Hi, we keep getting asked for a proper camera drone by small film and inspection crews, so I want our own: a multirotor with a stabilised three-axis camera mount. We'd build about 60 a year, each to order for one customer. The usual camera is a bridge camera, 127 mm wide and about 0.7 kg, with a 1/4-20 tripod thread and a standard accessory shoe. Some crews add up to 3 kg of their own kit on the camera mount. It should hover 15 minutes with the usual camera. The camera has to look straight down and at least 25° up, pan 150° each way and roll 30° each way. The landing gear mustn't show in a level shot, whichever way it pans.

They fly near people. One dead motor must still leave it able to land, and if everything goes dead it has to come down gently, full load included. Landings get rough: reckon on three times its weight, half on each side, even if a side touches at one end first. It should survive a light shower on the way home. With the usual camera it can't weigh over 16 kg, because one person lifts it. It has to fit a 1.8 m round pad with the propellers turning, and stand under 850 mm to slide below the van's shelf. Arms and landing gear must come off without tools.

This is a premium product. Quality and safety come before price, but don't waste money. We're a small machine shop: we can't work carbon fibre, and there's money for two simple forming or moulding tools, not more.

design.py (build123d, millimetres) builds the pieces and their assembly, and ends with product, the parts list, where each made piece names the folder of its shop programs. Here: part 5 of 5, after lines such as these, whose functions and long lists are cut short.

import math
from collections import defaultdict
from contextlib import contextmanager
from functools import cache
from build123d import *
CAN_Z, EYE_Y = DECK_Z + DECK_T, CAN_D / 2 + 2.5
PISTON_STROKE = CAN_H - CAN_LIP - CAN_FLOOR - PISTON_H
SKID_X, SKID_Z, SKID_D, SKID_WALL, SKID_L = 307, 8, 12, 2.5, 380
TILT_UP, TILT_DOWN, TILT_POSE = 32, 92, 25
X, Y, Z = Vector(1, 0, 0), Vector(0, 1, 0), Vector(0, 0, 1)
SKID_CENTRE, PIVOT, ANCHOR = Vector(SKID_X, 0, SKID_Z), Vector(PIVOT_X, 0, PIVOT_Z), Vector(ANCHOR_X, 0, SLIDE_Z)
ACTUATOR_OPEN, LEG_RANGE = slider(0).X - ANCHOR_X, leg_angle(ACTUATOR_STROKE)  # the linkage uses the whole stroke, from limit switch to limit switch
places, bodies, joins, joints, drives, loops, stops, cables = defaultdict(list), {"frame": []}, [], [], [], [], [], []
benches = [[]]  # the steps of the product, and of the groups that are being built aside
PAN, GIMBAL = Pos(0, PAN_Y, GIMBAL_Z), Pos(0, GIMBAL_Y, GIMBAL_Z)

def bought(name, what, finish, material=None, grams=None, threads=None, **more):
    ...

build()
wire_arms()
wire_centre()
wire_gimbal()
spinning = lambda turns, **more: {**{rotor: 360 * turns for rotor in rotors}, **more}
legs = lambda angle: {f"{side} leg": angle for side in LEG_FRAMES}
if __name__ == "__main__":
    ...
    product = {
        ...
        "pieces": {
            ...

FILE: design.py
            **bought("Cap screw M3x50", "ISO4762 M3x50", "blackened steel"),
            **bought("Cap screw M3x60", "ISO4762 M3x60", "blackened steel"),
            **bought("Cap screw M5x55", "ISO4762 M5x55", "blackened steel"),
            **bought("Tapping screw 2.2x6.5", "TAPPING 2.2x6.5", "blackened steel"),
            **bought("Tapping screw 2.9x9.5", "TAPPING 2.9x9.5", "blackened steel"),
        },
        "bodies": bodies,
        "joins": joins,
        "joints": joints,
        "loops": loops,
        "stops": stops,
        "drives": drives,
        "tools": [{"on": "Camera tray-1", "at": list(GIMBAL.position), "payload_kg": 3}],
        "balances": True,
        # Rails and what they feed:
        #   22.2 V, 100 A in the hover and 264 A for seconds: two packs, each with its 150 A fuse > 150 A anti-spark plugs > power module (an 8 AWG pair from each pack).
        #     Its 300 A main switch > bus plates > a 50 A fuse for each motor > eight 50 A speed controllers
        #       (12 AWG pairs, through the plug at the root of each arm) > motors (three short 16 AWG leads each)
        #     Its outlet with a 15 A fuse, ahead of the switch > supply board (16 AWG), where each rail has a fuse of its own.
        #   5 V 2 A, supply board > autopilot, which feeds the satellite receiver and the control radio; the power module's 5 V outlet is its second supply.
        #   5 V 2 A, supply board > video transmitter, which feeds the pilot camera.
        #   12 V 3 A, supply board > two H-bridges on it > leg actuators (1 A each, limit switches inside); and > four light boards (0.05 A each).
        #   22.2 V 8 A, supply board > gimbal controller > pan, roll and tilt motors (2.2 A peak each) with their encoders, and the gyro, through the hollow shafts.
        #   The parachute's trigger has a cell of its own and fires the gas generator unless the safety plug shorts it. The camera runs on its own battery.
        # Stop: the main switch is closed only while its enable loop is whole. The stop button, the parachute's trigger and the control radio's kill contact
        #   each break it, and so cut all eight motors without the autopilot. With the button out, the bus is dead while the packs are changed.
        # Signals: autopilot > each speed controller, the H-bridges and the gimbal controller. Current, voltage, the state of the switch, the trigger and the
        #   actuators' limit switches > autopilot. Gimbal controller <> camera (shutter, record, zoom and video), and on > video transmitter. Each radio has an antenna.
        #   Control radio <> autopilot. Satellite receiver and compass <> autopilot. Pilot camera > the video transmitter's second input.
        "cables": cables,
        "order": benches[0],
        "show": [
            {"light": True, "seconds": 0.2},
            {"move": spinning(3), "seconds": 0.8, "steady": True},
            {"move": spinning(9, **legs(LEG_RANGE), tilt=TILT_POSE), "seconds": 1.5, "steady": True},
            {"move": spinning(14, pan=120, roll=20, tilt=TILT_POSE + 45), "seconds": 1.2, "steady": True},
            {"move": spinning(20, pan=-90, roll=-20, tilt=TILT_POSE + 90), "seconds": 1.5, "steady": True},
            {"move": spinning(25, **legs(0), pan=0, roll=0, tilt=0), "seconds": 1.5, "steady": True},
            {"move": {"parachute": PISTON_STROKE}, "seconds": 0.3},
        ],
        # The loads: both rotors of an arm at full thrust, a landing at 3 g on each skid, level and on the skid's end, and the opening parachute.
        "spec": {"grams": 13200, "volts": 22.2, "run_hours": 0.25, "size": [None, None, 737], "mates": [["Camera-1", "1/4-20"]],
                 "loads": [{"on": "Motor plate-1", "newtons": 90, "way": list(Z)}, {"on": "Skid tee-1", "newtons": 240, "way": list(Z)},
                           {"on": "Skid-1", "newtons": 240, "way": list(Z), "at": list(SKID_CENTRE - Y * SKID_L / 2)},
                           {"on": "Parachute deck-1", "newtons": 900, "way": list(Z), "at": [0, EYE_Y + 3, CAN_Z]}]},
    }
